**Background**

We run control-engineering courses at customers' sites and build our own demonstration equipment. The course needs a linear inverted pendulum: a powered cart on a straight track that swings a free-hanging pendulum up and then balances it. Students write the control program on their own laptops. One rig is needed this year, built in our workshop.

**Goals**

- The pendulum is at least 400 mm long from pivot to tip, so that a class can follow it, and turns freely through full circles.
- The cart travels at least 750 mm, with the pendulum free to turn over the whole of it.
- The cart accelerates at 7.5 m/s² from rest and reaches at least 1.2 m/s.
- The pendulum's angle is read to 0.2° or better, and the cart's position to 0.1 mm or better.
- A faulty student program may drive the cart into either end at full speed. Nothing may break.
- The presenter can stop the cart by hand at once. Releasing the stop must not restart it.

**Constraints**

- The rig stands on our two folding tables, each with a top of 372 x 480 mm, 650 mm high. They can be set apart, and one end can face a wall.
- It must not creep along the tables while it runs.
- Without the tables, everything carried to site weighs no more than 14 kg. The track packs into a vehicle bay 1,400 mm long.
- The drive runs on 24 V DC and draws no more than 45 W. Sites have 115 V earthed sockets, and no mains terminal may be exposed. The controller connects to a laptop by USB.
- Use is indoors, in dry classrooms.
- Bought parts and materials should cost no more than 600 US dollars. Tooling that only pays off in a series is out.

---

**What a swing-up asks of the drive**

A uniform 450 mm bar has a period of about 1.1 s, which a class can follow. In walnut, 22 x 12 mm, it weighs about 0.08 kg. I expect 0.8 kg for cart and bar together. A brushed 24 V motor's rotor adds to that: ½ x 0.145 kg x 14² / 5.09² = 0.55 kg, as felt at a pulley of 5.09 mm pitch radius. At 7.5 m/s², with 3 N allowed for drag, the cart needs 1.35 x 7.5 + 3 = 13 N.

The second load case is a crash. At 1.5 m/s the moving mass carries ½ x 1.35 x 1.5² = 1.5 J into an end stop.

**Belt, screw or a motor that rides along**

A screw of 10 mm lead would turn at 7,200 rpm for 1.2 m/s, and a slender screw a metre long whips well below that. A motor on the cart with a pinion of the same radius adds 0.36 kg. The demand rises to 15.8 N, which uses up the motor's whole steady rating, and a power cable has to travel too.

So the motor stays at the right end and pulls a toothed belt of 2 mm pitch. A 16-tooth pulley gives 32 mm a turn. The motor's 0.08 N m steady torque gives 0.08 / 0.00509 = 15.7 N. At 1.8 A, where the driver limits it, it gives about 25 N. No gearbox or coupling is needed.

The loop measures 2 x 1,058 + 32 = 2,148 mm, but the belt is sold in 2,000 mm lengths. A walnut extension under the cart makes up the difference. A brass jaw at each end grips six belt teeth, with its screws below the belt so that the belt stays whole.

**A straight track on a wooden base**

Two plain 12 mm shafts held only at their ends would sag almost 1 mm under the cart and their own weight, so the track would not stay straight. Profile rails want a flat machined bed. I take two 12 mm shafts on aluminium supports, screwed down every 100 mm, with four stock open bearing blocks.

Rails 1,000 mm long leave 836 mm of travel between the stops. Rails of 800 mm would leave 636 mm, too little. With 1,200 mm rails the track would be 1,430 mm long and miss the vehicle bay.

The base is an oak plank, 1,165 x 120 x 38 mm, of about 3.7 kg. A 10 mm steel plate of that outline weighs 11 kg, and with 3.2 kg of rails it breaks the mass limit by itself. Oak also takes wood screws straight into drilled pilots, which suits a single rig.

**Keeping the bar's circle clear**

The bar swings in front of the track and the tables. Its rear face lies 69 mm in front of the track's centre line, 9 mm clear of the plank and 7 mm clear of the table tops as I place them. The pivot stands 73.5 mm above the plank.

A separate spindle with its own bearings and a coupling to a sensor would cost more and widen the cart. When the bar falls through the bottom it pulls with about four times its weight, 4 x 0.08 x 9.81 = 3 N, so it goes straight onto the shaft of a 38 mm rotary encoder. A turned brass hub, glued into the bar, gives the clamping screw a metal thread. The encoder sits on a sawn piece of aluminium angle at the cart's front edge. The cart plate is 6 mm plywood, because every gram there has to be accelerated.

The encoder gives 600 pulses, or 2,400 counts, a turn: 0.15° a count. A second one at the left end carries the return pulley and reads the cart to 32 / 2,400 = 0.013 mm. Using its own bearings for the pulley saves another spindle, which serves the cost aim.

**Hanging the motor past the plank's end**

The motor stands shaft up, just beyond the plank, under a 3 mm steel plate that is laser cut and bent. An oak block carries the plate. The motor reaches 54 mm below the plank's top, so the 38 mm plank has to be raised: a 19 mm book under the left end and two rubber feet of the same height under the right leave 3 mm above the table.

The belt is set to 14 N a run, which pulls each shaft with 28 N at rest. A swing-up puts 0.8 x 7.5 + 3 = 9 N through it, so the slack run stays taut wherever the cart stands. At the driver's limit, though, it is 0.8 x (25 - 3) / 1.35 + 3 = 16 N, and close to the motor that run can go loose. The limit has to come down to about 1.5 A. A small ball bearing in a maple cap holds the top of the motor's shaft and shares the belt's pull. The cap sits on a dowelled cheek and end wall. Its screw holes are oversize, so it centres on the shaft before it is tightened.

**Ends that forgive a bad program**

A lug on the belt extension carries two rubber buffers of 57 N/mm. They meet an oak block on the left and the motor's block on the right. Full speed compresses one by √(2 x 1,520 / 57) = 7.3 mm, at about 420 N. If the motor keeps pushing with 25 N, it gives 7.8 mm, and on the left the return block can also slip 1 mm forward. With 7.5 mm between jaw and pulley the two would meet. The stops are therefore set far enough in to leave 17.5 mm when a buffer touches, more than the buffer's whole 15 mm and the slip together. The cart also finds its zero by creeping onto the left stop until the current rises.

**Power, stopping and cables**

A sealed 24 V desktop supply with a moulded cord leaves no mains terminal open. The driver is four transistors on aluminium plates, with a control circuit that is not drawn. It limits the motor to 1.8 A and cuts off after 3 s above 1.2 A. The latching stop button breaks the 24 V line and drops a latch in the driver. With the power gone, the cart would still coast for 1.35 x 1.5 / 3 = 0.7 s, so a second contact in the button puts a 10 ohm resistor across the motor. At 1.5 m/s the motor generates 22 V, which drives 22 / (7.5 + 10) = 1.25 A through winding and resistor and brakes with 18 N. The belt carries 0.8 x (18 + 3) / 1.35 - 3 = 9.4 N of that, less than the 14 N it is set to, so it stays taut and doesn't jump teeth.

Only a press of the run button sets the latch again. The button is wired straight to the driver, and the controller has no wire to the button or to the latch's input, as a faulty program could otherwise restart the cart. The controller only reads whether the latch is set. It takes its 5 V from the laptop.

The cart encoder's cable hangs in a free loop between a clip on the cart and one on the plank's back. With the cart near the middle, the loop drops into the gap between the tables.

**One rig, made with saw, drill and router**

The plank, blocks, housing walls and brace strip are sawn and drilled. The cart plate, bar, return block, cap and tray are routed, which asks for pockets open to one side. The encoder's seat on the return end is a laser-cut aluminium plate with a reamed hole.

**Putting it together and keeping it running**

The front rail goes down along a straightedge. The rear rail stays loose until the cart is on; the cart then acts as its gauge while the screws are tightened. The belt loop is made up on the extension and laid over the pulleys; only then does the return block's screw go in, still loose. The cart's top and the cap with its bearing follow. Then the return block is pulled back along its slot to tension the belt and locked, and the bar goes on. For a new belt, the return block's screw and the cart plate come off, and the extension is lifted until the rear rail no longer hides the jaws' screws. The belt is then drawn out round the pulleys. The cap stays on, as its bearing is bonded to the shaft.

On site a pine strip is fixed to the housing with two screws and butts against the wall. Taking it off needs a screwdriver.

**Check against the brief**

- Pendulum: met, 450 mm, full turns.
- Travel: met. The cart has 836 mm, and the bar can turn fully over all of it. A clamp on the brace would come off by hand, but it would cross the bar's plane and leave only 425 + 110 = 535 mm for full turns. So two screws, sunk flush into the strip, hold it to the housing. The bar passes the strip's front face with only 69 - 66 = 3 mm to spare, to be checked by hand each time the strip is fitted.
- Acceleration: 13 N needed, 15.7 N steady; to be tested, as the motor's figures are estimates. Above about 1.1 m/s the voltage no longer allows 7.5 m/s².
- Speed: 1.5 m/s expected; to be tested.
- Angle: met, 0.15° a count.
- Position: to be tested. A count is 0.013 mm, but the belt's stretch under load comes on top. It has to be worked out from the belt's stiffness; above 0.1 mm, a stiffer belt is needed.
- Crash at full speed: missed on paper, and still to be tested. The jaws stay clear of the pulleys, but the belt has to stop the rotor, with up to 420 x 0.55 / 1.35 = 170 N, and can pull the return encoder with twice that. Both ends need longer, softer buffers, for which 836 - 750 = 86 mm of travel can be spared; the stiffness has to be worked out from what the belt and the return encoder bear.
- Stop by hand at once: met by calculation. The braking force falls with the speed, so from 1.5 m/s the cart stands after 1.35 x 1.5 / 18 x ln(1 + 18 / 3) = 0.22 s and about 0.11 m. Nearer to an end than that, it still meets the end stop. To be tested, as the motor's figures are estimates.
- No restart: not shown yet, as the latch is part of the undrawn control circuit, which has to be designed first. Releasing the button must start nothing: the latch stays dropped until someone presses the run button, and no program can send that signal.
- Tables: met, with 3 mm under the motor.
- Creep: missed on paper. The brace holds only towards the wall; the other way relies on friction. A crash on the left stop pushes that way with 420 N, of which the belt takes back 170 N at the pulleys. That leaves 250 N, while the track weighs about 9 x 9.81 = 88 N, so it slips. A tie from the plank to a table has to be added.
- Mass: met by estimate, about 12 kg of the 14 allowed: plank 3.7, rails 3.2, books 2.0, the rest about 3.4.
- Packed length: met, 1,230 mm, or 1,236 mm with the return block fully back.
- Power: to be tested. The motor takes up to 24 x 1.8 = 43 W, which leaves 2 W for the driver itself and the tolerance of its limit. At 1.5 A it would take 36 W; the driver's own draw is still to be added up.
- Exposed mains and USB: met.
- Cost: not costed. Stock rails, sawn wood, no gearbox and the encoders' own bearings serve it. The parts must be priced against 600 dollars before ordering.
- Tooling and dry indoor use: met. No piece we make needs a mould or die of its own, and none has to stand water.

One more weak spot: the belt pulls the return encoder's shaft with 28 N at rest and about 50 N when the motor holds the cart against the left stop. The pulley overhangs, so the front bearing then carries 50 x 23.5 / 10 = 118 N; its life is to be worked out and tested.

**A cart not yet fit to face a class**

The model that follows still has the short buffers, and they hold up the rig's release. So do the missing control circuit and the missing tie to the table.

design.py (build123d, millimetres) builds the pieces and their assembly, and ends with product, the parts list, where each made piece names the folder of its shop programs. Its other words: bodies: what moves as one, the first standing still; joins: how the copies of a body hold; joints: a tree, each at 0 in the pose drawn; holds_by: the pair that keeps a setting, or hand, or load; stops: copies that meet at the end of a range; couples: gears, screws, belts and cables; cables: drawn only; order: each copy with the way it comes from, and how far; show: about six seconds of the product at work; beside: lies by the product; in_place: wound, tied or threaded where it sits; yearly: how many are made in a year; spec: the ratings, loads, sizes and flows of such a product; drives: what moves each axis; tools: tool points with their payload. Part 1 of 3:

FILE: design.py
import math

from build123d import *


# Stand: two folding tables, a book that levels the plank and one that carries the tray
TABLE_L, TABLE_W, TABLE_T, TABLE_H, TABLE_CORNER = 372, 480, 16, 650, 25
TABLE_XS, TABLE_Y = (-436, 334), 178
LEG_W, LEG_T, LEG_FOOT, LEG_HEAD, LEG_SPAN, LEG_EDGE, LEG_RIVET = 28, 18, 148, 135, 410, 3, 9
PACKING_L, PACKING_W, PACKING_T, PACKING_AT = 240, 170, 19, (-433, 25)
BOOK_L, BOOK_W, BOOK_T, BOOK_AT = 236, 155, 50, (309, 281)

# Plank
PLANK_L, PLANK_W, PLANK_T, PLANK_EDGE = 1165, 120, 38, 1.5
DECK = TABLE_H + PACKING_T + PLANK_T  # the plank's top; the rig's heights count from here
RUBBER_FEET = [(465, -38), (465, 38)]  # carry the motor end, as high as the book at the other
RUBBER_TOP, RUBBER_SOLE, RUBBER_RECESS, RUBBER_SEAT, RUBBER_PILOT_DEPTH = 25, 21, 11, 6, 20

# Screw holes: clearance, tap drill and pitch of the metric sizes, pilots of the self-cutting ones
CLEAR = {3: 3.4, 4: 4.5, 5: 5.5}
CORE = {3: 2.5, 4: 3.3, 5: 4.2}
PITCH = {3: 0.5, 4: 0.7, 5: 0.8}
SINK = {3: 6.72, 4: 8.96}  # ISO 10642 heads
PILOT = {2.9: 2, 3.5: 2.5, 4: 2.8}
LEAD_IN = 0.5
FLAT = 0.5  # depth of a shaft's flat
CABINET_HEAD = 10.5
WOOD_SINK = 8  # head of a 4 mm wood screw
CAP_SCREW_L, TENSION_SCREW_L, SHORT_SCREW_L, BLOCK_SCREW_L = 32, 55, 25, 40

# Rails, SBR12
RAIL_L, RAIL_GAUGE, RAIL_D, RAIL_H = 1000, 82, 12, 22.5
FOOT_W, FOOT_T = 32, 4
WEB_ROOT, WEB_W, WEB_H, NECK_W, NECK_H = 13, 11, 12.5, 5.6, 17
RAIL_PITCH, RAIL_HOLES, RAIL_HOLE_SPAN, RAIL_HOLE = 100, 10, 22, 4.5
RAIL_XS = [(k - (RAIL_HOLES - 1) / 2) * RAIL_PITCH for k in range(RAIL_HOLES)]
RAIL_YS = (-RAIL_GAUGE / 2, RAIL_GAUGE / 2)
RAIL_SCREWS = [(x, y + side * RAIL_HOLE_SPAN / 2) for y in RAIL_YS for side in (-1, 1) for x in RAIL_XS]
DECK_PILOT_DEPTH, BLOCK_PILOT_DEPTH, END_PILOT_DEPTH = 18, 27, 34
FOOT_BORE, FOOT_BORE_DEPTH, RAIL_TAP, RAIL_DRILL = 8, 6, 7, 8.5  # shaft screws from below
PLANK_END = RAIL_L / 2

# Bearing blocks, SBR12UU, with open ball bushes LM12-OP
BLOCK_L, BLOCK_W, BLOCK_H, BLOCK_TOP, BLOCK_OPEN = 39, 40, 27.6, 17, 80
BLOCK_LOW = BLOCK_H - BLOCK_TOP
BLOCK_HOLES_X, BLOCK_HOLES_Y, BLOCK_TAP, BLOCK_DRILL = 26, 28, 10, 12
RELIEF_W, RELIEF_DEPTH = 16, 0.5
BUSH_D, BUSH_L, BUSH_GROOVES, WIPER_T = 21, 30, 23, 4.5
WIPER_GAP = 0.1  # gap seals: the lip runs clear of the shaft
RETAINER_L, RETAINER_T, RETAINER_LIP, RETAINER_EDGE = 38, 0.8, 5.5, 19.5
RETAINER_BEND = 90 - BLOCK_OPEN / 2
RETAINER_HEEL = BLOCK_LOW * math.tan(math.radians(BLOCK_OPEN / 2))  # where its bend begins
PLAY_SCREW_L, RETAINER_SCREW_L = 10, 6

# Cart
CART_X = 175
CART_L, CART_W, CART_T, CART_CORNER = 104, RAIL_GAUGE + BLOCK_W, 6, 2
CART_Z = RAIL_H + BLOCK_TOP
CART_SCREW_X = 39
BLOCK_X = CART_SCREW_X - BLOCK_HOLES_X / 2  # each screw meets the outer corner hole of its SBR12UU block
CART_SCREWS = [(i * CART_SCREW_X, j * (RAIL_GAUGE + BLOCK_HOLES_Y) / 2) for j in (-1, 1) for i in (-1, 1)]
BRACKET_L, BRACKET_H, BRACKET_FOOT, BRACKET_T, BRACKET_AXIS = 50, 50, 38, 3, 28
BRACKET_BOLTS = [(-17, 17), (17, 17)]
PIVOT_Z = CART_Z + CART_T + BRACKET_AXIS

# Encoders, 38 mm with a 20 mm pilot
ENCODER_D, ENCODER_H, ENCODER_RIM, ENCODER_EDGE = 38, 37, 3, 2.5
ENCODER_PILOT, ENCODER_PILOT_H, ENCODER_PCD, ENCODER_TAP = 20, 5, 30, 6
ENCODER_SHAFT, ENCODER_REACH, ENCODER_FLAT_L = 6, 20, 14
GLAND_D, GLAND_L, GLAND_Z, ENCODER_CABLE, CAN_SCREW_Z = 10.5, 2, 29, 5, 7
CAN_WALL, ENCODER_BODY, DISC_D, DISC_T, DISC_Z, ENCODER_BOARD_Z = 0.8, 10, 27, 0.3, 15, 20
ENCODER_BEARING_D, ENCODER_BEARING_W = 15, 5  # bearing 696
ENCODER_SCREWS = [(ENCODER_PCD / 2 * math.cos(math.radians(a)), ENCODER_PCD / 2 * math.sin(math.radians(a))) for a in (0, 120, 240)]

# Pendulum
BAR_L, BAR_STUB, BAR_W, BAR_T, BAR_HOLE, BAR_SCREW_L = 450, 22, 22, 12, 6.5, 10
HUB_D, HUB_L, HUB_PLAY = 14, 9, 0.1
ENCODER_Y = -CART_W / 2 + BRACKET_T
BAR_Y = ENCODER_Y - ENCODER_REACH + HUB_L  # the bar's rear face: 9 clear of the plank, 7 of the tables, 3 of the brace

# Belt and pulleys, GT2
MOTOR_X, RETURN_X, BELT_Z = 522, -536, 32
BELT_L, BELT_W, BELT_PITCH, BELT_BACK, BELT_LAND, BELT_TOOTH = 2000, 6, 2, 0.38, 0.25, 0.7
PULLEY_TEETH, PULLEY_D, PULLEY_HUB, PULLEY_FACE, PULLEY_FLANGE = 16, 13, 7, 7, 1
GROOVE_W, GROOVE_DEPTH, PULLEY_SCREW_Z, SET_SCREW_L = 1.3, 0.75, 3, 4
PITCH_R = PULLEY_TEETH * BELT_PITCH / (2 * math.pi)
PULLEY_MID = PULLEY_HUB + PULLEY_FACE / 2
BELT_LOOP = 2 * (MOTOR_X - RETURN_X) + PULLEY_TEETH * BELT_PITCH

# Belt extension, with a toothed jaw for each end of the belt; heights from the cart plate's underside
EXTENSION_L, EXTENSION_W, EXTENSION_H = 176, 15, 18
EXTENSION_Y = PITCH_R + BELT_BACK + EXTENSION_W / 2  # the belt's back lies on its front face
SHOULDER_H, SHOULDER_PLAY, EXTENSION_PILOT_DEPTH = 2, 0.2, 20  # the cart plate lies between two shoulders
JAW_L, JAW_H, JAW_T, JAW_X, JAW_GROOVE, JAW_SQUEEZE = 20, 15, 5, 77, 1.2, 0.08  # six teeth of each end are gripped
JAW_SCREW_XS, JAW_SCREW_Z, JAW_SCREW_FLANGE = (-4, 4), 4.5, 7  # under the belt, which stays whole
JAW_HEEL = EXTENSION_H - CART_Z + BELT_Z - BELT_W / 2
JAW_GAP = BELT_BACK + BELT_LAND - JAW_SQUEEZE
JAW_GROOVE_XS = range(-JAW_L // 2, JAW_L // 2 + 1, BELT_PITCH)

# End stops: two rubber buffers on a lug under the cart meet blocks that are screwed to the plank
LUG_L, LUG_H, BUFFER_D, BUFFER_L, BUFFER_Z, BUFFER_TAP, BUFFER_ROD_L = 30, 36.5, 15, 15, -29, 4.5, 38
STOP_XS, STOP_BLOCK_L, STOP_BLOCK_W, STOP_BLOCK_H = (-455, 441), 24, 38, 19
BLOCK_SCREW_YS = (-11, 11)
STOP_BLOCK_SCREWS = [(STOP_XS[0] - STOP_BLOCK_L / 2, y) for y in BLOCK_SCREW_YS]

# P-clips at both ends of the cart's cable loop: one under a cart screw, one on the plank's back,
# left of the travel's middle, as the cable doubles back at both clips with the cart on the left
CORD_CLAMP_BORE, CORD_CLAMP_T, CORD_CLAMP_W, CORD_CLAMP_REACH, CORD_CLAMP_AT = 4.8, 0.6, 10, 11, (-100, PLANK_W / 2, -PLANK_T / 2)

# Return end
STEP_L, STEP_H, TOE_L, TOE_H, RETURN_W, RETURN_EDGE, RETURN_ROUND, RETURN_GAP = 70, 45, 42, 29, 38, 2, 1.5, 11.5
SLOT_W, SLOT_TRAVEL, TENSION_X = 4.5, 12, -99  # x from the return shaft
SLOT_SLACK = 1
SLOT_X = TENSION_X - SLOT_SLACK + SLOT_TRAVEL / 2
RETURN_PLATE_L, RETURN_PLATE_W, RETURN_PLATE_T, RETURN_PLATE_NOSE, RETURN_PLATE_CLIP = 92, 50, 3, 22, 3
RETURN_SCREW_XS, RETURN_PILOT_DEPTH = (-60, -37), 30

# Motor, size 775, with the pulley on its own shaft; heights from its face
MOTOR_Z, MOTOR_D, MOTOR_L, MOTOR_TABS, MOTOR_TAB_Y = 16, 42, 66, 4, 15
MOTOR_BOSS, MOTOR_BOSS_H, MOTOR_SHAFT, MOTOR_REACH, MOTOR_FLAT_L, MOTOR_PCD, MOTOR_TAP = 17.5, 4.5, 5, 37.5, 8, 29, 4
MOTOR_SCREWS = [(MOTOR_PCD / 2 * math.cos(math.radians(a)), MOTOR_PCD / 2 * math.sin(math.radians(a))) for a in (45, 225)]
MOTOR_COLLAR = BELT_Z - PULLEY_MID - MOTOR_Z  # the pulley stops on it
MOTOR_PLATE_T, MOTOR_PLATE_NOSE, MOTOR_PLATE_CORNER = 3, 24, 2
MOTOR_PLATE_TAIL = STOP_XS[1] - MOTOR_X
MOTOR_PLATE_SCREWS = [(x, y) for x in (-62, -42) for y in BLOCK_SCREW_YS]
FLANGE_H, FLANGE_SCREWS = 24, [(-12.5, 16), (12.5, 16)]  # ties the housing's wall to the plank
DRIVE_PLAY, DRIVE_CHAMFER = 0.03, 0.3
TOP_BEARING_D, TOP_BEARING_W, TOP_BEARING_RACE = 11, 5, 6.9  # bearing 685
TOP_SEAT = TOP_BEARING_D + 0.2  # bedded in epoxy, as wood keeps no press fit

# Motor housing: a cheek, an end wall and a cap
ANGLE_LEG, ANGLE_W, ANGLE_T, ANGLE_HOLE_AT, ANGLE_ZS = 25, 16, 2, 15, (-9, -29)  # corner braces
HOUSING_X, HOUSING_Y, HOUSING_L, HOUSING_W, HOUSING_T = PLANK_END + ANGLE_T, -51, 63, 76, 19
HOUSING_Z = TABLE_H + 3  # it hangs clear of the table
WALL_H, CAP_T, CAP_CORNER, CAP_HOLE = 97, 10, 1.5, 9
CAP_SCREW_HOLE = 6  # the cap centres itself on the motor's shaft before its screws are tightened
CHEEK_L = HOUSING_L - HOUSING_T
ANGLE_Y = HOUSING_Y + HOUSING_T + ANGLE_T
CAP_TOP = HOUSING_Z + WALL_H + CAP_T
CAP_SCREWS = [(30, HOUSING_T / 2), (HOUSING_L - HOUSING_T / 2, 44)]
CAP_BEARING = (MOTOR_X - HOUSING_X, -HOUSING_Y)
CHEEK_SCREWS = [(ANGLE_HOLE_AT - ANGLE_T, DECK - HOUSING_Z + z) for z in ANGLE_ZS]
WALL_SCREWS = [(y - HOUSING_Y, DECK + MOTOR_Z - HOUSING_Z + z) for y, z in FLANGE_SCREWS]
CAP_PILOT_DEPTH, CHEEK_PILOT_DEPTH = 23, 15
DOWEL_D, DOWEL_L, DOWEL_ZS, DOWEL_IN_WALL, DOWEL_IN_CHEEK = 6, 30, (14, 68), 12, 20

# Brace strip, held to the housing's end wall by two sunk screws, as the bar passes close in front
BRACE_L = 450  # in use the far end butts on a wall and takes the cart's recoil
BRACE_W, BRACE_H, BRACE_X, BRACE_Z = 15, 36, 523, -15
BRACE_SCREW_X, BRACE_SCREW_ZS, BRACE_PILOT_DEPTH = HOUSING_X + HOUSING_L - HOUSING_T / 2, (BRACE_Z - 9, BRACE_Z + 9), 21

# Controller tray
GRID = 2.54
TRAY_L, TRAY_W, TRAY_T, TRAY_CORNER, TRAY_AT = 180, 204, 6, 2, (305, 250)
TRAY_TOP = TABLE_H + BOOK_T + TRAY_T
BASE_L, BASE_W, BASE_T, BASE_CORNER, BASE_OFFSET = 126, 70, 3, 6, (58, 29)
MEGA_L, MEGA_W, PCB_T, MEGA_AT, SPACER_H, SOCKET_H = 101.6, 53.3, 1.6, (255, 164), 5, 8.5
MEGA_HOLES = [(13.97, 2.54), (66.04, 7.62), (66.04, 35.56)]  # Arduino Mega 2560
MEGA_SOCKETS = [(18.8, 50.8, 10, 1), (45.72, 50.8, 8, 1), (68.58, 50.8, 8, 1), (27.94, 2.54, 8, 1),
                (50.8, 2.54, 8, 1), (73.66, 2.54, 8, 1), (93.98, 7.62, 2, 18)]  # first pin, columns, rows
MEGA_Z, USB_Y = TRAY_TOP + BASE_T + SPACER_H, 38
TRAY_HOLES = [(MEGA_AT[0] - TRAY_AT[0] + x, MEGA_AT[1] - TRAY_AT[1] + y) for x, y in MEGA_HOLES]
BREAD_L, BREAD_W, BREAD_T, BREAD_AT, BREAD_COLUMNS, TIE, TIE_DEPTH = 165, 55, 9, (300, 259), 63, 0.8, 5
CLIP_BASE, CLIP_T, CLIP_AT = 14, 1, (228, 300)  # takes the pull of the cart's cable

# Motor driver: four TO-220 transistors lie on plate heat sinks
DRIVER_L, DRIVER_W, DRIVER_AT, DRIVER_FOOT, DRIVER_HOLE = 140, 100, (378, 137), 8, 3.2
DRIVER_Z = TABLE_H + DRIVER_FOOT
DRIVER_HOLES = [(i * (DRIVER_L / 2 - 5), j * (DRIVER_W / 2 - 5)) for i in (-1, 1) for j in (-1, 1)]
FET_XS, FET_Y, FET_TAB_AT, FET_TAB_T, FET_PIN_HOLE = (-4, 32), 12, 16.66, 1.3, 1.1
FETS = [(x, side) for side in (-1, 1) for x in FET_XS]  # high side in front, low side behind
SINK_L, SINK_W, SINK_T, SINK_CORNER, SINK_OFFSET = 30, 25, 2, 1, 3
TERMINAL_X, SUPPLY_TERMINAL_Y, MOTOR_TERMINAL_Y, TERMINAL_PITCH = 63, 22, -16, 5.08
STOP_TERMINAL_Y, BRAKE_TERMINAL_Y = -26.2, -36.36  # one terminal with four poles
SIGNAL_AT, SIGNAL_PITCH = (-64, 8), 2.5  # JST XH
FUSE_AT, FUSE_HOLE = (51, 6), 2.7  # holder of a 5 x 20 fuse

# Sealed desktop supply on the floor; stop button screwed to the left table, beside the computer and behind the bar's plane
SUPPLY_L, SUPPLY_W, SUPPLY_H, SUPPLY_EDGE, SUPPLY_SLEEVE, SUPPLY_AT = 145, 60, 32, 4, 20, (960, 230)
INLET_W, INLET_H, INLET_KEY, INLET_DEPTH, COUPLER_L = 24, 16, 4.5, 17, 50  # IEC 60320 C13 and C14
BARREL_D, BARREL_L, DC_BODY_D, DC_BODY_L, DC_PLUG_AT = 5.5, 11, 12, 36, (775, 195)  # DC plug 5.5 x 2.5
STOP_BOX, STOP_BASE_H, STOP_H, STOP_WALL, STOP_GLAND, STOP_AT = 68, 27, 53, 2.5, 18, (-578, 372)
STOP_HEAD, STOP_RISE, STOP_TRAVEL, STOP_SCREWS = 40, 39, 5, [(-27, -20), (27, 20)]
BRAKE_L, BRAKE_W, BRAKE_H, BRAKE_Y = 22, 10, 9, -22  # braking resistor on the stop box's floor
MAINS_CORD, STOP_CORD, DC_CORD, MAINS_PLUG_AT, USB_PLUG_AT = 6.2, 7, 4, (1020, 120), (-330, 150)
LEAD_PLUG_L, LEAD_PLUG_W, LEAD_PLUG_H, LEAD_PLUG_AT = 24, 12, 7, (-618, -52)

LOW = (Align.CENTER, Align.CENTER, Align.MIN)
HIGH = (Align.CENTER, Align.CENTER, Align.MAX)
UP, DOWN, LEFT, RIGHT, FRONT, BACK = (0, 0, 1), (0, 0, -1), (-1, 0, 0), (1, 0, 0), (0, -1, 0), (0, 1, 0)


def facing(at, way):
    """A place on a face that looks along way: holes and screws go in against it."""
    return Plane(origin=at, z_dir=way).location


def turned(*profile):
    """A half section (radius, z) to revolve about z."""
    with BuildSketch(Plane.XZ) as section:
        Polygon(*profile, align=None)
    return section.sketch


def opening(plane):
    """The wedge that lets a block, bush or wiper pass the rail's foot."""
    half = BUSH_D * math.tan(math.radians(BLOCK_OPEN / 2))
    with BuildSketch(plane) as wedge:
        Polygon((0, 0), (-half, -BUSH_D), (half, -BUSH_D), align=None)
    return wedge.sketch


# ---------------------------------------------------------------- track

def make_plank():
    with BuildPart() as plank:
        with BuildSketch(Plane.YZ.offset(PLANK_END)):
            RectangleRounded(PLANK_W, PLANK_T, PLANK_EDGE, align=(Align.CENTER, Align.MAX))
        extrude(amount=-PLANK_L)
        with Locations(*RAIL_SCREWS):
            Hole(PILOT[3.5] / 2, DECK_PILOT_DEPTH)
        with Locations((RETURN_X + TENSION_X, 0), *STOP_BLOCK_SCREWS, *[(MOTOR_X + x, y) for x, y in MOTOR_PLATE_SCREWS], facing(CORD_CLAMP_AT, BACK)):
            Hole(PILOT[4] / 2, BLOCK_PILOT_DEPTH)
        with Locations(*[facing((x, y, -PLANK_T), DOWN) for x, y in RUBBER_FEET]):
            Hole(PILOT[4] / 2, RUBBER_PILOT_DEPTH)
        with Locations(*[facing((PLANK_END, ANGLE_Y - ANGLE_HOLE_AT, z), RIGHT) for z in ANGLE_ZS]):
            Hole(PILOT[4] / 2, END_PILOT_DEPTH)
    return plank.part


def make_rubber_foot():
    with BuildPart() as foot:
        Cone(RUBBER_TOP / 2, RUBBER_SOLE / 2, PACKING_T, align=LOW)
        fillet(foot.edges().sort_by(Axis.Z)[-1], 1.5)
        with Locations((0, 0, PACKING_T)):
            CounterBoreHole(CLEAR[4] / 2, RUBBER_RECESS / 2, PACKING_T - RUBBER_SEAT)
    return foot.part


def make_stop_block():
    with BuildPart() as block:
        with Locations((STOP_XS[0] - STOP_BLOCK_L / 2, 0)):
            Box(STOP_BLOCK_L, STOP_BLOCK_W, STOP_BLOCK_H, align=LOW)
        with Locations(*[(x, y, STOP_BLOCK_H) for x, y in STOP_BLOCK_SCREWS]):
            CounterSinkHole(CLEAR[4] / 2, WOOD_SINK / 2, counter_sink_angle=90)
    return block.part


def foot_outline():
    half = [(FOOT_W / 2, 0), (FOOT_W / 2, FOOT_T), (WEB_ROOT / 2, FOOT_T), (WEB_W / 2, WEB_H), (NECK_W / 2, NECK_H)]
    return half + [(-y, z) for y, z in reversed(half)]


def make_rail_foot():
    with BuildPart() as foot:
        with BuildSketch(Plane.YZ):
            Polygon(*foot_outline(), align=None)
            with Locations((0, RAIL_H)):
                Circle(RAIL_D / 2, mode=Mode.SUBTRACT)  # the shaft's seat
        extrude(amount=RAIL_L / 2, both=True)
        with GridLocations(RAIL_PITCH, RAIL_HOLE_SPAN, RAIL_HOLES, 2):
            Hole(RAIL_HOLE / 2)
        with Locations(*[facing((x, 0, 0), DOWN) for x in RAIL_XS]):
            CounterBoreHole(CLEAR[4] / 2, FOOT_BORE / 2, FOOT_BORE_DEPTH)
    return foot.part


def make_rail_shaft():
    with BuildPart() as shaft:
        with BuildSketch(Plane.YZ):
            Circle(RAIL_D / 2)
        extrude(amount=RAIL_L / 2, both=True)
        chamfer(shaft.edges().filter_by(GeomType.CIRCLE), LEAD_IN)
        with Locations(*[facing((x, 0, -RAIL_D / 2), DOWN) for x in RAIL_XS]):
            CounterBoreHole(CORE[4] / 2, 4 / 2, RAIL_TAP, RAIL_DRILL)
    return shaft.part


# ---------------------------------------------------------------- cart

def make_bearing_block():
    with BuildPart() as block:
        with BuildSketch(Plane.YZ):
            with Locations((0, BLOCK_TOP)):
                Rectangle(BLOCK_W, BLOCK_H, align=(Align.CENTER, Align.MAX))
                Rectangle(RELIEF_W, 2 * RELIEF_DEPTH, mode=Mode.SUBTRACT)
            Circle(BUSH_D / 2, mode=Mode.SUBTRACT)  # H7 seat of the LM12-OP bush
        extrude(amount=BLOCK_L / 2, both=True)
        with Locations(facing((-BLOCK_L / 2, 0, 0), LEFT), facing((BLOCK_L / 2, 0, 0), RIGHT)):
            Cone(BUSH_D / 2, BUSH_D / 2 + LEAD_IN, LEAD_IN, align=HIGH, mode=Mode.SUBTRACT)
        extrude(opening(Plane.YZ), BLOCK_L, both=True, mode=Mode.SUBTRACT)
        with Locations((0, 0, BLOCK_TOP)):  # SBR12UU pattern
            with GridLocations(BLOCK_HOLES_X, BLOCK_HOLES_Y, 2, 2):
                CounterBoreHole(CORE[5] / 2, 5 / 2, BLOCK_TAP, BLOCK_DRILL)
        with Locations(*[facing((i * BLOCK_HOLES_X / 2, BLOCK_HOLES_Y / 2, -BLOCK_LOW), DOWN) for i in (-1, 1)]):
            CounterBoreHole(CORE[5] / 2, 5 / 2, BLOCK_TAP, BLOCK_DRILL)  # the retainer's screws
        with BuildSketch(Plane.XZ):
            Circle(4 / 2)  # the play screw
        extrude(amount=BLOCK_W / 2, mode=Mode.SUBTRACT)
    return block.part


def make_bush_retainer():
    """Its lip lies in the bush's slot and keeps it from turning"""
    with BuildPart() as retainer:
        with BuildSketch(Plane.YZ):
            with BuildLine():
                leg = Line((RETAINER_EDGE, -RETAINER_T / 2), (RETAINER_HEEL, -RETAINER_T / 2))
                bend = JernArc(leg @ 1, leg % 1, 1.5 * RETAINER_T, -RETAINER_BEND)
                Line(bend @ 1, bend @ 1 + (bend % 1) * RETAINER_LIP)
            trace(line_width=RETAINER_T)
        extrude(amount=RETAINER_L / 2, both=True)
        with Locations((0, BLOCK_HOLES_Y / 2)):
            with GridLocations(BLOCK_HOLES_X, 0, 2, 1):
                Hole(CLEAR[5] / 2)
    return retainer.part


def make_ball_bush():
    with BuildPart() as bush:
        Cylinder(BUSH_D / 2, BUSH_L, rotation=(0, 90, 0))
        chamfer(bush.edges().filter_by(GeomType.CIRCLE), 0.4)
        with BuildSketch(Plane.YZ.offset(-BUSH_GROOVES / 2), Plane.YZ.offset(BUSH_GROOVES / 2 - 1.3)):
            Circle(BUSH_D)
            Circle(BUSH_D / 2 - 0.5, mode=Mode.SUBTRACT)
        extrude(amount=1.3, mode=Mode.SUBTRACT)
        Cylinder(RAIL_D / 2 + 0.02, BUSH_L, rotation=(0, 90, 0), mode=Mode.SUBTRACT)
        extrude(opening(Plane.YZ), BUSH_L, both=True, mode=Mode.SUBTRACT)
    return bush.part


def make_wiper():
    with BuildPart() as wiper:
        with BuildSketch(Plane.YZ):
            Circle(BUSH_D / 2)
            Circle(RAIL_D / 2 + WIPER_GAP, mode=Mode.SUBTRACT)
        extrude(amount=WIPER_T / 2, both=True)
        with BuildSketch(Plane.YZ.offset(-WIPER_T / 2)):  # room for oil inside the lip
            Circle(RAIL_D / 2 + 4 * WIPER_GAP)
        extrude(amount=WIPER_T - 2, mode=Mode.SUBTRACT)
        with BuildSketch(Plane.YZ.offset(WIPER_T / 2)):  # the groove behind the lip
            Circle(BUSH_D / 2 - 1.5)
            Circle(RAIL_D / 2 + 1, mode=Mode.SUBTRACT)
        extrude(amount=-1, mode=Mode.SUBTRACT)
        extrude(opening(Plane.YZ), WIPER_T, both=True, mode=Mode.SUBTRACT)
    return wiper.part


def make_cart_plate():
    with BuildPart() as plate:
        with BuildSketch():
            RectangleRounded(CART_L, CART_W, CART_CORNER)
        extrude(amount=CART_T)
        with Locations(*CART_SCREWS):
            Hole(CLEAR[5] / 2)
        with Locations((0, EXTENSION_Y)):
            Hole(CLEAR[4] / 2)
        with Locations(*[facing((x, y - CART_W / 2, 0), DOWN) for x, y in BRACKET_BOLTS]):
            CounterSinkHole(CLEAR[4] / 2, SINK[4] / 2, counter_sink_angle=90)
    return plate.part


def make_belt_extension():
    with BuildPart() as extension:
        with Locations((0, 0, SHOULDER_H)):
            Box(EXTENSION_L, EXTENSION_W, EXTENSION_H + SHOULDER_H, align=HIGH)
        Box(LUG_L, EXTENSION_W, LUG_H, align=HIGH)
        Box(CART_L + SHOULDER_PLAY, EXTENSION_W, SHOULDER_H, align=LOW, mode=Mode.SUBTRACT)
        Hole(PILOT[4] / 2, EXTENSION_PILOT_DEPTH)
        with Locations(facing((LUG_L / 2, 0, BUFFER_Z), RIGHT)):
            Hole(CLEAR[4] / 2)
        with Locations(*[facing((i * JAW_X + x, EXTENSION_W / 2, JAW_SCREW_Z - EXTENSION_H), BACK) for i in (-1, 1) for x in JAW_SCREW_XS]):
            Hole(CLEAR[3] / 2)
    return extension.part


def make_belt_jaw():
    """The heel bears on z = 0, and the lower edge lies on y = 0."""
    with BuildPart() as jaw:
        Box(JAW_L, JAW_H, JAW_T, align=(Align.CENTER, Align.MIN, Align.MAX))
        with Locations((0, JAW_HEEL)):
            Box(JAW_L, JAW_H, JAW_GAP, align=(Align.CENTER, Align.MIN, Align.MAX), mode=Mode.SUBTRACT)
        with BuildSketch():  # GT2 teeth
            with Locations(*[(x, JAW_H) for x in JAW_GROOVE_XS]):
                SlotCenterToCenter(2 * (JAW_H - JAW_HEEL), JAW_GROOVE, rotation=90)
        extrude(amount=-JAW_GAP - GROOVE_DEPTH, mode=Mode.SUBTRACT)
        with Locations(*[(x, JAW_SCREW_Z) for x in JAW_SCREW_XS]):
            Hole(3 / 2)
    return jaw.part


def make_buffer():
    with BuildPart() as buffer:
        Cylinder(BUFFER_D / 2, BUFFER_L, align=LOW)
        fillet(buffer.edges().sort_by(Axis.Z)[-1], 1)
        with Locations(facing((0, 0, 0), DOWN)):
            Hole(4 / 2, BUFFER_TAP)
    return buffer.part


def make_cord_clamp():
    """The legs lie on z = 0 and the cable runs along x."""
    with BuildPart() as clamp:
        with BuildSketch(Plane.YZ):
            with Locations((-CORD_CLAMP_W / 2, 0)):
                Rectangle(CORD_CLAMP_REACH + CORD_CLAMP_W / 2, 2 * CORD_CLAMP_T, align=Align.MIN)
            with Locations((CORD_CLAMP_REACH, CORD_CLAMP_BORE / 2 + CORD_CLAMP_T)):
                Circle(CORD_CLAMP_BORE / 2 + CORD_CLAMP_T)
                Circle(CORD_CLAMP_BORE / 2, mode=Mode.SUBTRACT)
        extrude(amount=CORD_CLAMP_W / 2, both=True)
        Hole(CLEAR[5] / 2)
    return clamp.part


def make_encoder_bracket():
    with BuildPart() as bracket:
        with BuildSketch(Plane.YZ):
            Rectangle(BRACKET_FOOT, BRACKET_T, align=Align.MIN)
            Rectangle(BRACKET_T, BRACKET_H, align=Align.MIN)
        extrude(amount=BRACKET_L / 2, both=True)
        with Locations(*BRACKET_BOLTS):
            Hole(CLEAR[4] / 2)
        with Locations(facing((0, BRACKET_T, BRACKET_AXIS), BACK)):  # the encoder's 20 mm pilot
            CounterSinkHole(ENCODER_PILOT / 2, ENCODER_PILOT / 2 + LEAD_IN, counter_sink_angle=90)
        with Locations(*[facing((x, 0, BRACKET_AXIS + z), FRONT) for x, z in ENCODER_SCREWS]):
            CounterSinkHole(CLEAR[3] / 2, SINK[3] / 2, counter_sink_angle=90)
    return bracket.part


def make_pendulum_bar():
    """The rear face lies on z = 0 and the tip toward +y."""
    with BuildPart() as bar:
        with BuildSketch():
            with Locations((0, BAR_W / 2 - BAR_STUB)):
                Circle(BAR_W / 2)
                Rectangle(BAR_W, BAR_L + BAR_STUB - BAR_W / 2, align=(Align.CENTER, Align.MIN))
        extrude(amount=-BAR_T)
        CounterBoreHole(BAR_HOLE / 2, HUB_D / 2, HUB_L)
        Cone(HUB_D / 2, HUB_D / 2 + LEAD_IN, LEAD_IN, align=HIGH, mode=Mode.SUBTRACT)
        with Locations(facing((BAR_W / 2, 0, -HUB_L / 2), RIGHT)):
            Hole(CLEAR[3] / 2, BAR_W / 2)
    return bar.part


def make_bar_hub():
    with BuildPart() as hub:
        Cylinder((HUB_D - HUB_PLAY) / 2, HUB_L, align=HIGH)
        Hole(ENCODER_SHAFT / 2)
        chamfer(hub.edges().filter_by(GeomType.CIRCLE), LEAD_IN)
        with Locations(facing((HUB_D / 2, 0, -HUB_L / 2), RIGHT)):
            Hole(3 / 2, HUB_D / 2)
    return hub.part


# ---------------------------------------------------------------- encoder: face on z = 0, shaft toward -z, cable and flat toward +x

def make_encoder_flange():
    inside = ENCODER_D / 2 - CAN_WALL
    with BuildPart() as flange:
        Cylinder(ENCODER_PILOT / 2 - 0.02, ENCODER_PILOT_H, align=HIGH)
        chamfer(flange.edges().sort_by(Axis.Z)[0], LEAD_IN)
        Cylinder(ENCODER_D / 2 - 0.2, ENCODER_RIM, align=LOW)
        Cylinder(inside, ENCODER_BODY, align=LOW)
        with GridLocations(0, 2 * inside - 4.4, 1, 2):  # the board's posts
            with Locations((0, 0, ENCODER_BODY)):
                Cylinder(1.5, ENCODER_BOARD_Z - ENCODER_BODY, align=LOW)
        Hole(ENCODER_BEARING_D / 2 - 1)
        with Locations((0, 0, -ENCODER_PILOT_H), (0, 0, ENCODER_BODY - ENCODER_BEARING_W)):
            Cylinder(ENCODER_BEARING_D / 2, ENCODER_BEARING_W, align=LOW, mode=Mode.SUBTRACT)
        with Locations(*ENCODER_SCREWS):
            Cylinder(3 / 2, ENCODER_TAP, align=LOW, mode=Mode.SUBTRACT)
    return flange.part


def make_encoder_can():
    with BuildPart() as can:
        with Locations((0, 0, ENCODER_RIM)):
            Cylinder(ENCODER_D / 2, ENCODER_H - ENCODER_RIM, align=LOW, rotation=(0, 0, 60))
        fillet(can.edges().sort_by(Axis.Z)[-1], ENCODER_EDGE)
        with Locations(facing((ENCODER_D / 2 + GLAND_L, 0, GLAND_Z), RIGHT)):
            Cylinder(GLAND_D / 2, 2 * GLAND_L, align=HIGH)
            Hole(ENCODER_CABLE / 2, 3 * GLAND_L)
        with Locations((0, 0, ENCODER_H - CAN_WALL - 0.5)):
            Cylinder(ENCODER_D / 2 - CAN_WALL, ENCODER_H, align=HIGH, mode=Mode.SUBTRACT)
        for turn in (0, 120, 240):  # the can's three countersunk screws
            with BuildSketch(Plane(Rot(0, 0, turn) * facing((ENCODER_D / 2, 0, CAN_SCREW_Z), RIGHT))):
                Circle(2.4)
                Circle(2, mode=Mode.SUBTRACT)
                Rectangle(2.4, 0.6)
                Rectangle(0.6, 2.4)
            extrude(amount=-0.5, mode=Mode.SUBTRACT)
    return can.part


def make_encoder_shaft():
    with BuildPart() as shaft:
        with Locations((0, 0, DISC_Z)):
            Cylinder(ENCODER_SHAFT / 2 - 0.015, DISC_Z + ENCODER_REACH, align=HIGH)
            chamfer(shaft.edges().sort_by(Axis.Z)[0], DRIVE_CHAMFER)
            Cylinder(4.4, DISC_Z - ENCODER_BODY - 0.05, align=HIGH)  # the disc's hub
        with Locations((0, 0, -ENCODER_PILOT_H - 0.05)):
            Cylinder(4, 0.4, align=HIGH)  # snap ring
        with BuildSketch(Plane.XY.offset(DISC_Z)):
            Circle(DISC_D / 2)
            with PolarLocations(DISC_D / 2 - 2, 60):
                Rectangle(2, 0.6, mode=Mode.SUBTRACT)
        extrude(amount=DISC_T)
        with Locations((ENCODER_SHAFT / 2, 0, -ENCODER_REACH)):
            Box(2 * FLAT, ENCODER_SHAFT, ENCODER_FLAT_L, align=LOW, mode=Mode.SUBTRACT)
    return shaft.part


def make_encoder_bearing():
    with BuildPart() as bearing:
        Cylinder(ENCODER_BEARING_D / 2, ENCODER_BEARING_W, align=LOW)
        Hole(ENCODER_SHAFT / 2)
        with BuildSketch(Plane.XY, Plane.XY.offset(ENCODER_BEARING_W - 0.3)):  # shields
            Circle(ENCODER_BEARING_D / 2 - 1.2)
            Circle(ENCODER_SHAFT / 2 + 1.45, mode=Mode.SUBTRACT)
        extrude(amount=0.3, mode=Mode.SUBTRACT)
    return bearing.part


def make_encoder_board():
    with BuildPart() as board:
        with Locations((0, 0, ENCODER_BOARD_Z)):
            Cylinder(ENCODER_D / 2 - 1.3, 1.2, align=LOW)
            with Locations((-DISC_D / 2, 0, 0)):
                Box(7, 7, 8.5, align=HIGH)  # fork with lamp, mask and two detectors
            with Locations((-3, 5, 0)):
                Box(5, 4, 2.8, align=LOW)  # comparator
            with Locations((-2, -7, 0)):
                Box(6.5, 6, 3.5, align=LOW)  # regulator
            with Locations((11, 0, 0)):
                Box(4.5, 10, 6, align=LOW)  # the cable's socket
        with Locations((0, 0, DISC_Z + DISC_T / 2)):
            Cylinder(DISC_D / 2 + 0.7, DISC_T + 0.8, mode=Mode.SUBTRACT)
    return board.part


# ---------------------------------------------------------------- return end: the return shaft is the z axis

def make_return_block():
    with BuildPart() as block:
        for length, height in ((STEP_L + TOE_L, TOE_H), (STEP_L, STEP_H)):
            with BuildSketch():
                with Locations((-RETURN_GAP - length / 2, 0)):
                    RectangleRounded(length, RETURN_W, RETURN_EDGE)
            extrude(amount=height)
        fillet(block.edges().group_by(Axis.Z)[-1], RETURN_ROUND)
        with BuildSketch():
            with Locations((SLOT_X, 0)):
                SlotCenterToCenter(SLOT_TRAVEL, SLOT_W)  # tensions the belt
        extrude(amount=TOE_H, mode=Mode.SUBTRACT)
        with Locations(*[(x, 0, STEP_H) for x in RETURN_SCREW_XS]):
            Hole(PILOT[4] / 2, RETURN_PILOT_DEPTH)
    return block.part


def make_return_plate():
    with BuildPart() as plate:
        with BuildSketch() as outline:
            with Locations((RETURN_PLATE_NOSE - RETURN_PLATE_L / 2, 0)):
                Rectangle(RETURN_PLATE_L, RETURN_PLATE_W)
            chamfer(outline.vertices(), RETURN_PLATE_CLIP)
        extrude(amount=RETURN_PLATE_T)
        with Locations((0, 0, RETURN_PLATE_T)):  # the encoder's 20 mm pilot
            CounterSinkHole(ENCODER_PILOT / 2, ENCODER_PILOT / 2 + LEAD_IN, counter_sink_angle=90)
        with Locations(*[facing((-x, y, 0), DOWN) for x, y in ENCODER_SCREWS]):
            CounterSinkHole(CLEAR[3] / 2, SINK[3] / 2, counter_sink_angle=90)
        with Locations(*[(x, 0) for x in RETURN_SCREW_XS]):
            Hole(CLEAR[4] / 2)
    return plate.part


# ---------------------------------------------------------------- belt drive

def make_pulley(bore):
    tips = PITCH_R - BELT_LAND
    with BuildPart() as pulley:
        Cylinder(PULLEY_D / 2, PULLEY_HUB, align=LOW, rotation=(0, 0, 180))
        chamfer(pulley.edges().sort_by(Axis.Z)[0], DRIVE_CHAMFER)
        with BuildSketch(Plane.XY.offset(PULLEY_HUB)):
            Circle(tips)
            with PolarLocations(tips, PULLEY_TEETH):
                SlotOverall(2 * GROOVE_DEPTH, GROOVE_W, mode=Mode.SUBTRACT)
        extrude(amount=PULLEY_FACE)
        with Locations((0, 0, PULLEY_HUB + PULLEY_FACE)):
            Cylinder(PULLEY_D / 2, PULLEY_FLANGE, align=LOW)
        Hole(bore / 2)
        with Locations(facing((0, 0, PULLEY_SCREW_Z), RIGHT), facing((0, 0, PULLEY_SCREW_Z), BACK)):
            Cylinder(3 / 2, PULLEY_D, align=LOW, mode=Mode.SUBTRACT)
    return pulley.part


def make_belt():
    span, wrap = MOTOR_X - RETURN_X, math.pi * PITCH_R

    def on_loop(s, out):
        half, s = divmod(s % BELT_LOOP, span + wrap)
        turn = max(s - span, 0) / PITCH_R
        x, y = min(s, span) - span / 2 + (PITCH_R + out) * math.sin(turn), (PITCH_R + out) * math.cos(turn)
        return (RETURN_X + span / 2 + (-x if half else x), -y if half else y)

    tooth = [(-0.5, -BELT_LAND), (-0.2, -BELT_LAND - BELT_TOOTH), (0.2, -BELT_LAND - BELT_TOOTH), (0.5, -BELT_LAND)]
    teeth = [on_loop(k + s, out) for k in range(0, BELT_LOOP, BELT_PITCH) for s, out in tooth]
    with BuildSketch() as back:
        SlotCenterPoint((RETURN_X + span / 2, 0), (MOTOR_X, 0), 2 * (PITCH_R + BELT_BACK))
    with BuildPart() as belt:
        with BuildSketch():
            add(Face(back.wire(), [Wire.make_polygon(teeth)]))
        extrude(amount=BELT_W)
    return belt.part


def make_motor_can():
    """The face lies on z = 0 and the can below it."""
    with BuildPart() as can:
        Cylinder(MOTOR_D / 2, MOTOR_L, align=HIGH)
        fillet(can.edges().filter_by(GeomType.CIRCLE), 0.9)
        with Locations((0, 0, MOTOR_BOSS_H)):  # both bearing bosses
            Cylinder(MOTOR_BOSS / 2 - 0.02, MOTOR_BOSS_H + MOTOR_L + MOTOR_TABS, align=HIGH)
        revolve(turned((0, -4), (19, -4), (19, -14), (14.5, -14), (14.5, -48), (19, -48), (19, -63), (0, -63)), mode=Mode.SUBTRACT)
        with Locations((0, 0, -MOTOR_L)):
            with GridLocations(0, 2 * MOTOR_TAB_Y, 1, 2):
                Box(4.8, 0.5, MOTOR_TABS, align=HIGH)  # terminals
            with GridLocations(0, 22, 1, 2):
                Box(6, 10.8, 12, align=LOW)  # brushes
        Hole(MOTOR_SHAFT / 2)
        with Locations(*MOTOR_SCREWS):
            Hole(4 / 2, MOTOR_TAP + 1)
        with Locations((0, 0, -9), (0, 0, -51)):  # cooling windows
            with GridLocations(0, MOTOR_D, 1, 2):
                Box(14, 7, 5, mode=Mode.SUBTRACT)
    return can.part


def make_motor_rotor():
    with BuildPart() as rotor:
        with Locations((0, 0, MOTOR_REACH)):
            Cylinder((MOTOR_SHAFT - DRIVE_PLAY) / 2, MOTOR_REACH + MOTOR_L + MOTOR_TABS, align=HIGH)
        chamfer(rotor.edges().filter_by(GeomType.CIRCLE), LEAD_IN)
        revolve(turned((0, -4.1), (4, -4.1), (4, -8), (10, -8), (12, -15), (12, -47), (10, -53), (5.5, -53), (5.5, -62.9), (0, -62.9)))  # winding and commutator
        with BuildSketch(Plane.XY.offset(-15)):  # five-pole stack
            Circle(14)
            with PolarLocations(14, 5):
                Rectangle(3, 2, mode=Mode.SUBTRACT)
        extrude(amount=-32)
        with Locations((0, 0, MOTOR_COLLAR)):
            Cylinder(4, MOTOR_COLLAR - MOTOR_BOSS_H - 0.1, align=HIGH)
            with Locations((MOTOR_SHAFT / 2, 0, 0)):
                Box(2 * FLAT, MOTOR_SHAFT, MOTOR_FLAT_L, align=LOW, mode=Mode.SUBTRACT)
    return rotor.part


def make_motor_block():
    """Carries the motor plate; its left end is the cart's right stop"""
    with BuildPart() as block:
        with Locations((MOTOR_PLATE_TAIL, 0)):
            Box(PLANK_END - STOP_XS[1], STOP_BLOCK_W, MOTOR_Z, align=(Align.MIN, Align.CENTER, Align.MAX))
        with Locations(*MOTOR_PLATE_SCREWS):
            Hole(CLEAR[4] / 2)
    return block.part


def make_motor_plate():
    tail, inside = MOTOR_PLATE_TAIL, MOTOR_PLATE_NOSE - MOTOR_PLATE_T
    with BuildPart() as plate:
        with BuildSketch(Plane.XZ) as section:
            Polygon((tail, 0), (MOTOR_PLATE_NOSE, 0), (MOTOR_PLATE_NOSE, FLANGE_H), (inside, FLANGE_H), (inside, MOTOR_PLATE_T), (tail, MOTOR_PLATE_T), align=None)
            fillet(section.vertices().sort_by_distance((MOTOR_PLATE_NOSE, 0, 0))[0], 2 * MOTOR_PLATE_T)
            fillet(section.vertices().sort_by_distance((inside, MOTOR_PLATE_T, 0))[0], MOTOR_PLATE_T)
        extrude(amount=STOP_BLOCK_W / 2, both=True)
        fillet(plate.edges().filter_by(Axis.Z).group_by(Axis.X)[0] + plate.edges().filter_by(Axis.X).group_by(Axis.Z)[-1], MOTOR_PLATE_CORNER)
        with Locations(facing((0, 0, 0), DOWN)):  # face of a 775 motor
            CounterSinkHole(MOTOR_BOSS / 2, MOTOR_BOSS / 2 + LEAD_IN, counter_sink_angle=90)
        with Locations(*MOTOR_SCREWS, *[facing((MOTOR_PLATE_NOSE, y, z), RIGHT) for y, z in FLANGE_SCREWS]):
            Hole(CLEAR[4] / 2)
        with Locations(*[(x, y, MOTOR_PLATE_T) for x, y in MOTOR_PLATE_SCREWS]):
            CounterSinkHole(CLEAR[4] / 2, WOOD_SINK / 2, counter_sink_angle=90)
    return plate.part


def make_ring(bore, outside, height):
    """Bearing rings and spacers."""
    with BuildPart() as ring:
        Cylinder(outside / 2, height, align=LOW)
        Hole(bore / 2)
    return ring.part


# ---------------------------------------------------------------- motor housing: each piece from its front left lower corner

def make_housing_cheek():
    with BuildPart() as cheek:
        Box(CHEEK_L, HOUSING_T, WALL_H, align=Align.MIN)
        with Locations((*CAP_SCREWS[0], WALL_H)):
            Hole(PILOT[4] / 2, CAP_PILOT_DEPTH)
        with Locations(*[facing((x, HOUSING_T, z), BACK) for x, z in CHEEK_SCREWS]):
            Hole(PILOT[3.5] / 2, CHEEK_PILOT_DEPTH)
        with Locations(*[facing((CHEEK_L, HOUSING_T / 2, z), RIGHT) for z in DOWEL_ZS]):
            Hole(DOWEL_D / 2, DOWEL_IN_CHEEK)
    return cheek.part


def make_housing_wall():
    with BuildPart() as wall:
        Box(HOUSING_T, HOUSING_W, WALL_H, align=Align.MIN)
        with Locations((HOUSING_T / 2, CAP_SCREWS[1][1], WALL_H)):
            Hole(PILOT[4] / 2, CAP_PILOT_DEPTH)
        with Locations(*[facing((0, HOUSING_T / 2, z), LEFT) for z in DOWEL_ZS]):
            Hole(DOWEL_D / 2, DOWEL_IN_WALL)
        with Locations(*[facing((HOUSING_T / 2, 0, DECK - HOUSING_Z + z), FRONT) for z in BRACE_SCREW_ZS]):
            Hole(PILOT[4] / 2, BRACE_PILOT_DEPTH)
        with Locations(*[facing((0, y, z), LEFT) for y, z in WALL_SCREWS]):
            Hole(PILOT[3.5] / 2, CHEEK_PILOT_DEPTH)
    return wall.part


def make_housing_cap():
    with BuildPart() as cap:
        with BuildSketch():
            RectangleRounded(HOUSING_L, HOUSING_W, CAP_CORNER, align=Align.MIN)
        extrude(amount=CAP_T)
        with Locations(*CAP_SCREWS):
            Hole(CAP_SCREW_HOLE / 2)
        with Locations((*CAP_BEARING, CAP_T)):  # seat of the 685 bearing
            CounterBoreHole(CAP_HOLE / 2, TOP_SEAT / 2, TOP_BEARING_W)
            Cone(TOP_SEAT / 2, TOP_SEAT / 2 + LEAD_IN, LEAD_IN, align=HIGH, mode=Mode.SUBTRACT)
    return cap.part


def make_corner_brace():
    """The outer corner is the z axis; one leg runs toward -y, the other toward +x."""
    with BuildPart() as brace:
        with BuildSketch() as section:
            Rectangle(ANGLE_T, ANGLE_LEG, align=(Align.MIN, Align.MAX))
            Rectangle(ANGLE_LEG, ANGLE_T, align=(Align.MIN, Align.MAX))
            fillet(section.vertices().sort_by_distance((0, 0, 0))[0], ANGLE_T)
        extrude(amount=ANGLE_W / 2, both=True)
        with Locations(facing((ANGLE_T, -ANGLE_HOLE_AT, 0), RIGHT)):
            CounterSinkHole(CLEAR[4] / 2, 4, counter_sink_angle=90)
        with Locations(facing((ANGLE_HOLE_AT, 0, 0), BACK)):
            Hole(CLEAR[4] / 2)
    return brace.part


def make_dowel():
    with BuildPart() as dowel:
        Cylinder(DOWEL_D / 2 - 0.03, DOWEL_L)
        chamfer(dowel.edges().filter_by(GeomType.CIRCLE), 1)
    return dowel.part


# ---------------------------------------------------------------- brace

def make_brace_strip():
    with BuildPart() as strip:
        with BuildSketch(Plane.YZ):
            RectangleRounded(BRACE_W, BRACE_H, PLANK_EDGE)
        extrude(amount=BRACE_L)
        with Locations(*[facing((BRACE_SCREW_X - BRACE_X, -BRACE_W / 2, z - BRACE_Z), FRONT) for z in BRACE_SCREW_ZS]):
            CounterSinkHole(CLEAR[4] / 2, WOOD_SINK / 2, counter_sink_angle=90)
    return strip.part


# ---------------------------------------------------------------- controller

def make_tray():
    with BuildPart() as tray:
        with BuildSketch():
            RectangleRounded(TRAY_L, TRAY_W, TRAY_CORNER)
        extrude(amount=-TRAY_T)
        with Locations(*[facing((x, y, -TRAY_T), DOWN) for x, y in TRAY_HOLES]):
            CounterSinkHole(CLEAR[3] / 2, SINK[3] / 2, counter_sink_angle=90)
    return tray.part


def make_controller_base():
    with BuildPart() as base:
        with BuildSketch():
            with Locations(BASE_OFFSET):
                RectangleRounded(BASE_L, BASE_W, BASE_CORNER)
        extrude(amount=BASE_T)
        with Locations(*MEGA_HOLES):
            Hole(CLEAR[3] / 2)
    return base.part


def make_controller_board():
    with BuildPart() as board:
        Box(MEGA_L, MEGA_W, PCB_T, align=Align.MIN)
        with Locations(*MEGA_HOLES):
            Hole(DRIVER_HOLE / 2)
    return board.part


def make_controller_sockets():
    with BuildPart() as sockets:
        with BuildSketch():
            for x, y, columns, rows in MEGA_SOCKETS:
                with Locations((x + (columns - 1) * GRID / 2, y + (rows - 1) * GRID / 2)):
                    Rectangle(columns * GRID - 0.1, rows * GRID - 0.1)
                    with GridLocations(GRID, GRID, columns, rows):
                        Rectangle(TIE, TIE, mode=Mode.SUBTRACT)
        extrude(amount=SOCKET_H)
        for at, size in (((52, 27), (14, 14, 1.2)), ((20, 35), (5, 5, 1)), ((8, 19), (6.5, 3.5, 1.8)),
                         ((4, 8), (13, 9, 11)), ((76, 27), (6, 6, 3.5))):  # processor, USB chip, regulator, jack, reset
            with Locations(at):
                Box(*size, align=LOW)
    return sockets.part


def make_controller_cans():
    with BuildPart() as cans:
        with Locations((2, USB_Y)):
            Box(16, 12, 11, align=LOW)  # USB-B socket
        with Locations((-2, USB_Y, 5.5)):
            Box(8, 8, 7, mode=Mode.SUBTRACT)
        with Locations((21, 10), (28, 10)):
            Cylinder(3.15, 5.5, align=LOW)  # capacitors
        with BuildSketch():
            with Locations((20, 26)):
                SlotOverall(11, 4.5)  # crystal
        extrude(amount=3.5)
    return cans.part

def make_usb_plug(wide, high, long):
    """The nose points along +x from the origin."""
    with BuildPart() as plug:
        with BuildSketch(Plane.YZ):
            RectangleRounded(wide + 6, high + 4, 2)
        extrude(amount=-24)
        Box(long, wide, high, align=(Align.MIN, Align.CENTER, Align.CENTER))
        with Locations(facing((-24, 0, 0), LEFT)):
            Cone(3.8, 2.6, 10, align=LOW)
    return plug.part


def make_breadboard():
    with BuildPart() as board:
        Box(BREAD_L, BREAD_W, BREAD_T, align=HIGH)
        Box(BREAD_L, 2.5, 3, align=HIGH, mode=Mode.SUBTRACT)
        with GridLocations(0, 7 * GRID, 1, 2):  # strips of five
            with GridLocations(GRID, GRID, BREAD_COLUMNS, 5):
                Box(TIE, TIE, TIE_DEPTH, align=HIGH, mode=Mode.SUBTRACT)
        with GridLocations(6 * GRID, 18 * GRID, 10, 2):  # supply rails
            with GridLocations(GRID, GRID, 5, 2):
                Box(TIE, TIE, TIE_DEPTH, align=HIGH, mode=Mode.SUBTRACT)
    return board.part


def make_resistor():
    with BuildPart() as resistor:
        with Locations((0, 0, 2)):
            Cylinder(1.1, 5.5, rotation=(90, 0, 0))
            Box(TIE, 3 * GRID + TIE, TIE)
            with GridLocations(0, 3 * GRID, 1, 2):
                Box(TIE, TIE, TIE_DEPTH + 2, align=HIGH)
    return resistor.part


def make_lamp():
    with BuildPart() as lamp:
        with Locations((0, 0, 3)):
            Cylinder(2.5, 8.5, align=LOW)
            fillet(lamp.edges().sort_by(Axis.Z)[-1], 2.4)
            Cylinder(2.9, 1, align=LOW)
            with GridLocations(GRID, 0, 2, 1):
                Box(TIE, TIE, TIE_DEPTH + 3, align=HIGH)
    return lamp.part


def make_run_button():
    with BuildPart() as button:
        Box(6, 6, 3.5, align=LOW)
        Cylinder(1.75, 7, align=LOW)
        with GridLocations(2 * GRID, 0, 2, 1):
            Box(TIE, TIE, TIE_DEPTH - 1, align=HIGH)
    return button.part


def make_card_module():
    with BuildPart() as module:
        Box(6 * GRID, GRID, GRID, align=LOW)
        with GridLocations(GRID, 0, 6, 1):
            Box(TIE, TIE, TIE_DEPTH - 1, align=HIGH)
        with Locations((0, 19, GRID)):
            Box(24, 42, PCB_T, align=LOW)
        with Locations((0, 31, GRID + PCB_T)):
            Box(15, 15, 2, align=LOW)  # card socket
        with Locations((-5, 12, GRID + PCB_T), (5, 12, GRID + PCB_T)):
            Box(5, 6, 1.5, align=LOW)  # level shifter and regulator
    return module.part


def make_cable_clip():
    with BuildPart() as clip:
        Box(CLIP_BASE, CLIP_BASE, CLIP_T, align=LOW)
        with BuildSketch(Plane.YZ):
            with Locations((0, 1.5 * CLIP_T + ENCODER_CABLE / 2)):
                Circle(ENCODER_CABLE / 2 + CLIP_T)
                Circle(ENCODER_CABLE / 2, mode=Mode.SUBTRACT)
        extrude(amount=CLIP_BASE / 4, both=True)
    return clip.part


def make_lead_plug():
    with BuildPart() as plug:
        Box(LEAD_PLUG_L, LEAD_PLUG_W, LEAD_PLUG_H, align=LOW)
        fillet(plug.edges().filter_by(Axis.X), 1)
        with Locations((0, 0, LEAD_PLUG_H)):
            Box(10, 4, 1.5, align=LOW)  # latch
    return plug.part


# ---------------------------------------------------------------- motor driver

def make_driver_board():
    with BuildPart() as board:
        Box(DRIVER_L, DRIVER_W, PCB_T, align=LOW)
        with Locations(*DRIVER_HOLES, *[(x, side * (FET_Y + FET_TAB_AT)) for x, side in FETS]):
            Hole(DRIVER_HOLE / 2)
        with Locations(*[(x, side * FET_Y) for x, side in FETS]):
            with GridLocations(GRID, 0, 3, 1):
                Hole(FET_PIN_HOLE / 2)
        with Locations(FUSE_AT):
            Hole(FUSE_HOLE / 2)
    return board.part


def make_heat_sink():
    with BuildPart() as sink:
        with BuildSketch():
            with Locations((0, SINK_OFFSET)):
                RectangleRounded(SINK_W, SINK_L, SINK_CORNER)
        extrude(amount=SINK_T)
        Hole(CLEAR[3] / 2)
    return sink.part


def make_transistor():
    """TO-220, lying on its tab; the tab's hole is the z axis and the legs are bent down."""
    with BuildPart() as transistor:
        with Locations((0, -4.7)):
            Box(10, 15, FET_TAB_T, align=LOW)
        with Locations((0, -7.8)):
            Box(10, 8.8, 4.5, align=LOW)
        with Locations((0, -FET_TAB_AT, 2.9)):
            with GridLocations(GRID, 0, 3, 1):
                Box(0.8, 5, 0.5, align=(Align.CENTER, Align.MIN, Align.MAX))
                Box(0.8, 0.6, 8, align=HIGH)
        Hole(3.6 / 2)
    return transistor.part


def make_pillar(d, across, length):
    with BuildPart() as pillar:
        with BuildSketch():
            RegularPolygon(across / 2, 6, major_radius=False)
        extrude(amount=length)
        Hole(d / 2)
    return pillar.part


# ---------------------------------------------------------------- supply

def inlet(x):
    with BuildSketch(Plane.YZ.offset(x)) as outline:
        Rectangle(INLET_W, INLET_H)
        chamfer(outline.vertices().group_by(Axis.Y)[-1], INLET_KEY)
    return outline.sketch


def make_supply():
    """A welded case about its middle: the mains inlet lies toward +x and the 24 V lead toward -x."""
    with BuildPart() as supply:
        Box(SUPPLY_L, SUPPLY_W, SUPPLY_H)
        fillet(supply.edges(), SUPPLY_EDGE)
        with BuildSketch():  # seam
            Rectangle(SUPPLY_L + 2, SUPPLY_W + 2)
            RectangleRounded(SUPPLY_L - 1, SUPPLY_W - 1, SUPPLY_EDGE, mode=Mode.SUBTRACT)
        extrude(amount=0.4, both=True, mode=Mode.SUBTRACT)
        extrude(inlet(SUPPLY_L / 2), -INLET_DEPTH, mode=Mode.SUBTRACT)
        with Locations(facing((1 - SUPPLY_L / 2, 0, 0), LEFT)):
            Cone(5.5, 3, SUPPLY_SLEEVE + 1, align=LOW)
    return supply.part


def make_mains_coupler():
    """The nose points along -x from the origin, and the cord leaves along +x."""
    with BuildPart() as coupler:
        with BuildSketch(Plane.YZ):
            RectangleRounded(INLET_W + 6, INLET_H + 6, 4)
        extrude(amount=0.6 * COUPLER_L)
        extrude(inlet(0), -INLET_DEPTH)
        with Locations(facing((0.6 * COUPLER_L, 0, 0), RIGHT)):
            Cone(6.5, 4, 0.4 * COUPLER_L, align=LOW)
    return coupler.part


def make_dc_plug():
    with BuildPart() as plug:
        Cylinder(DC_BODY_D / 2, DC_BODY_L, align=LOW)
        chamfer(plug.edges().sort_by(Axis.Z)[-1], 2.5)
        Cylinder(BARREL_D / 2, BARREL_L, align=HIGH)
    return plug.part


def make_dc_socket():
    with BuildPart() as socket:
        Cylinder(DC_BODY_D / 2, DC_BODY_L, align=HIGH)
        chamfer(socket.edges().sort_by(Axis.Z)[0], 2.5)
        Hole(BARREL_D / 2, BARREL_L)
    return socket.part


def make_stop_box():
    with BuildPart() as box:
        with BuildSketch():
            RectangleRounded(STOP_BOX, STOP_BOX, 5)
        extrude(amount=STOP_BASE_H)
        offset(amount=-STOP_WALL, openings=box.faces().sort_by(Axis.Z)[-1])
        with Locations(*STOP_SCREWS):
            Hole(CLEAR[4] / 2)
        with Locations(facing((STOP_BOX / 2 + STOP_GLAND, 0, STOP_BASE_H / 2), RIGHT)):  # gland M20 for 5 to 9
            Cylinder(10, STOP_GLAND, align=HIGH)
            Hole(STOP_CORD / 2, STOP_GLAND + STOP_WALL)
    return box.part


def make_brake_resistor():
    with BuildPart() as resistor:
        Box(BRAKE_L, BRAKE_W, BRAKE_H, align=LOW)
    return resistor.part
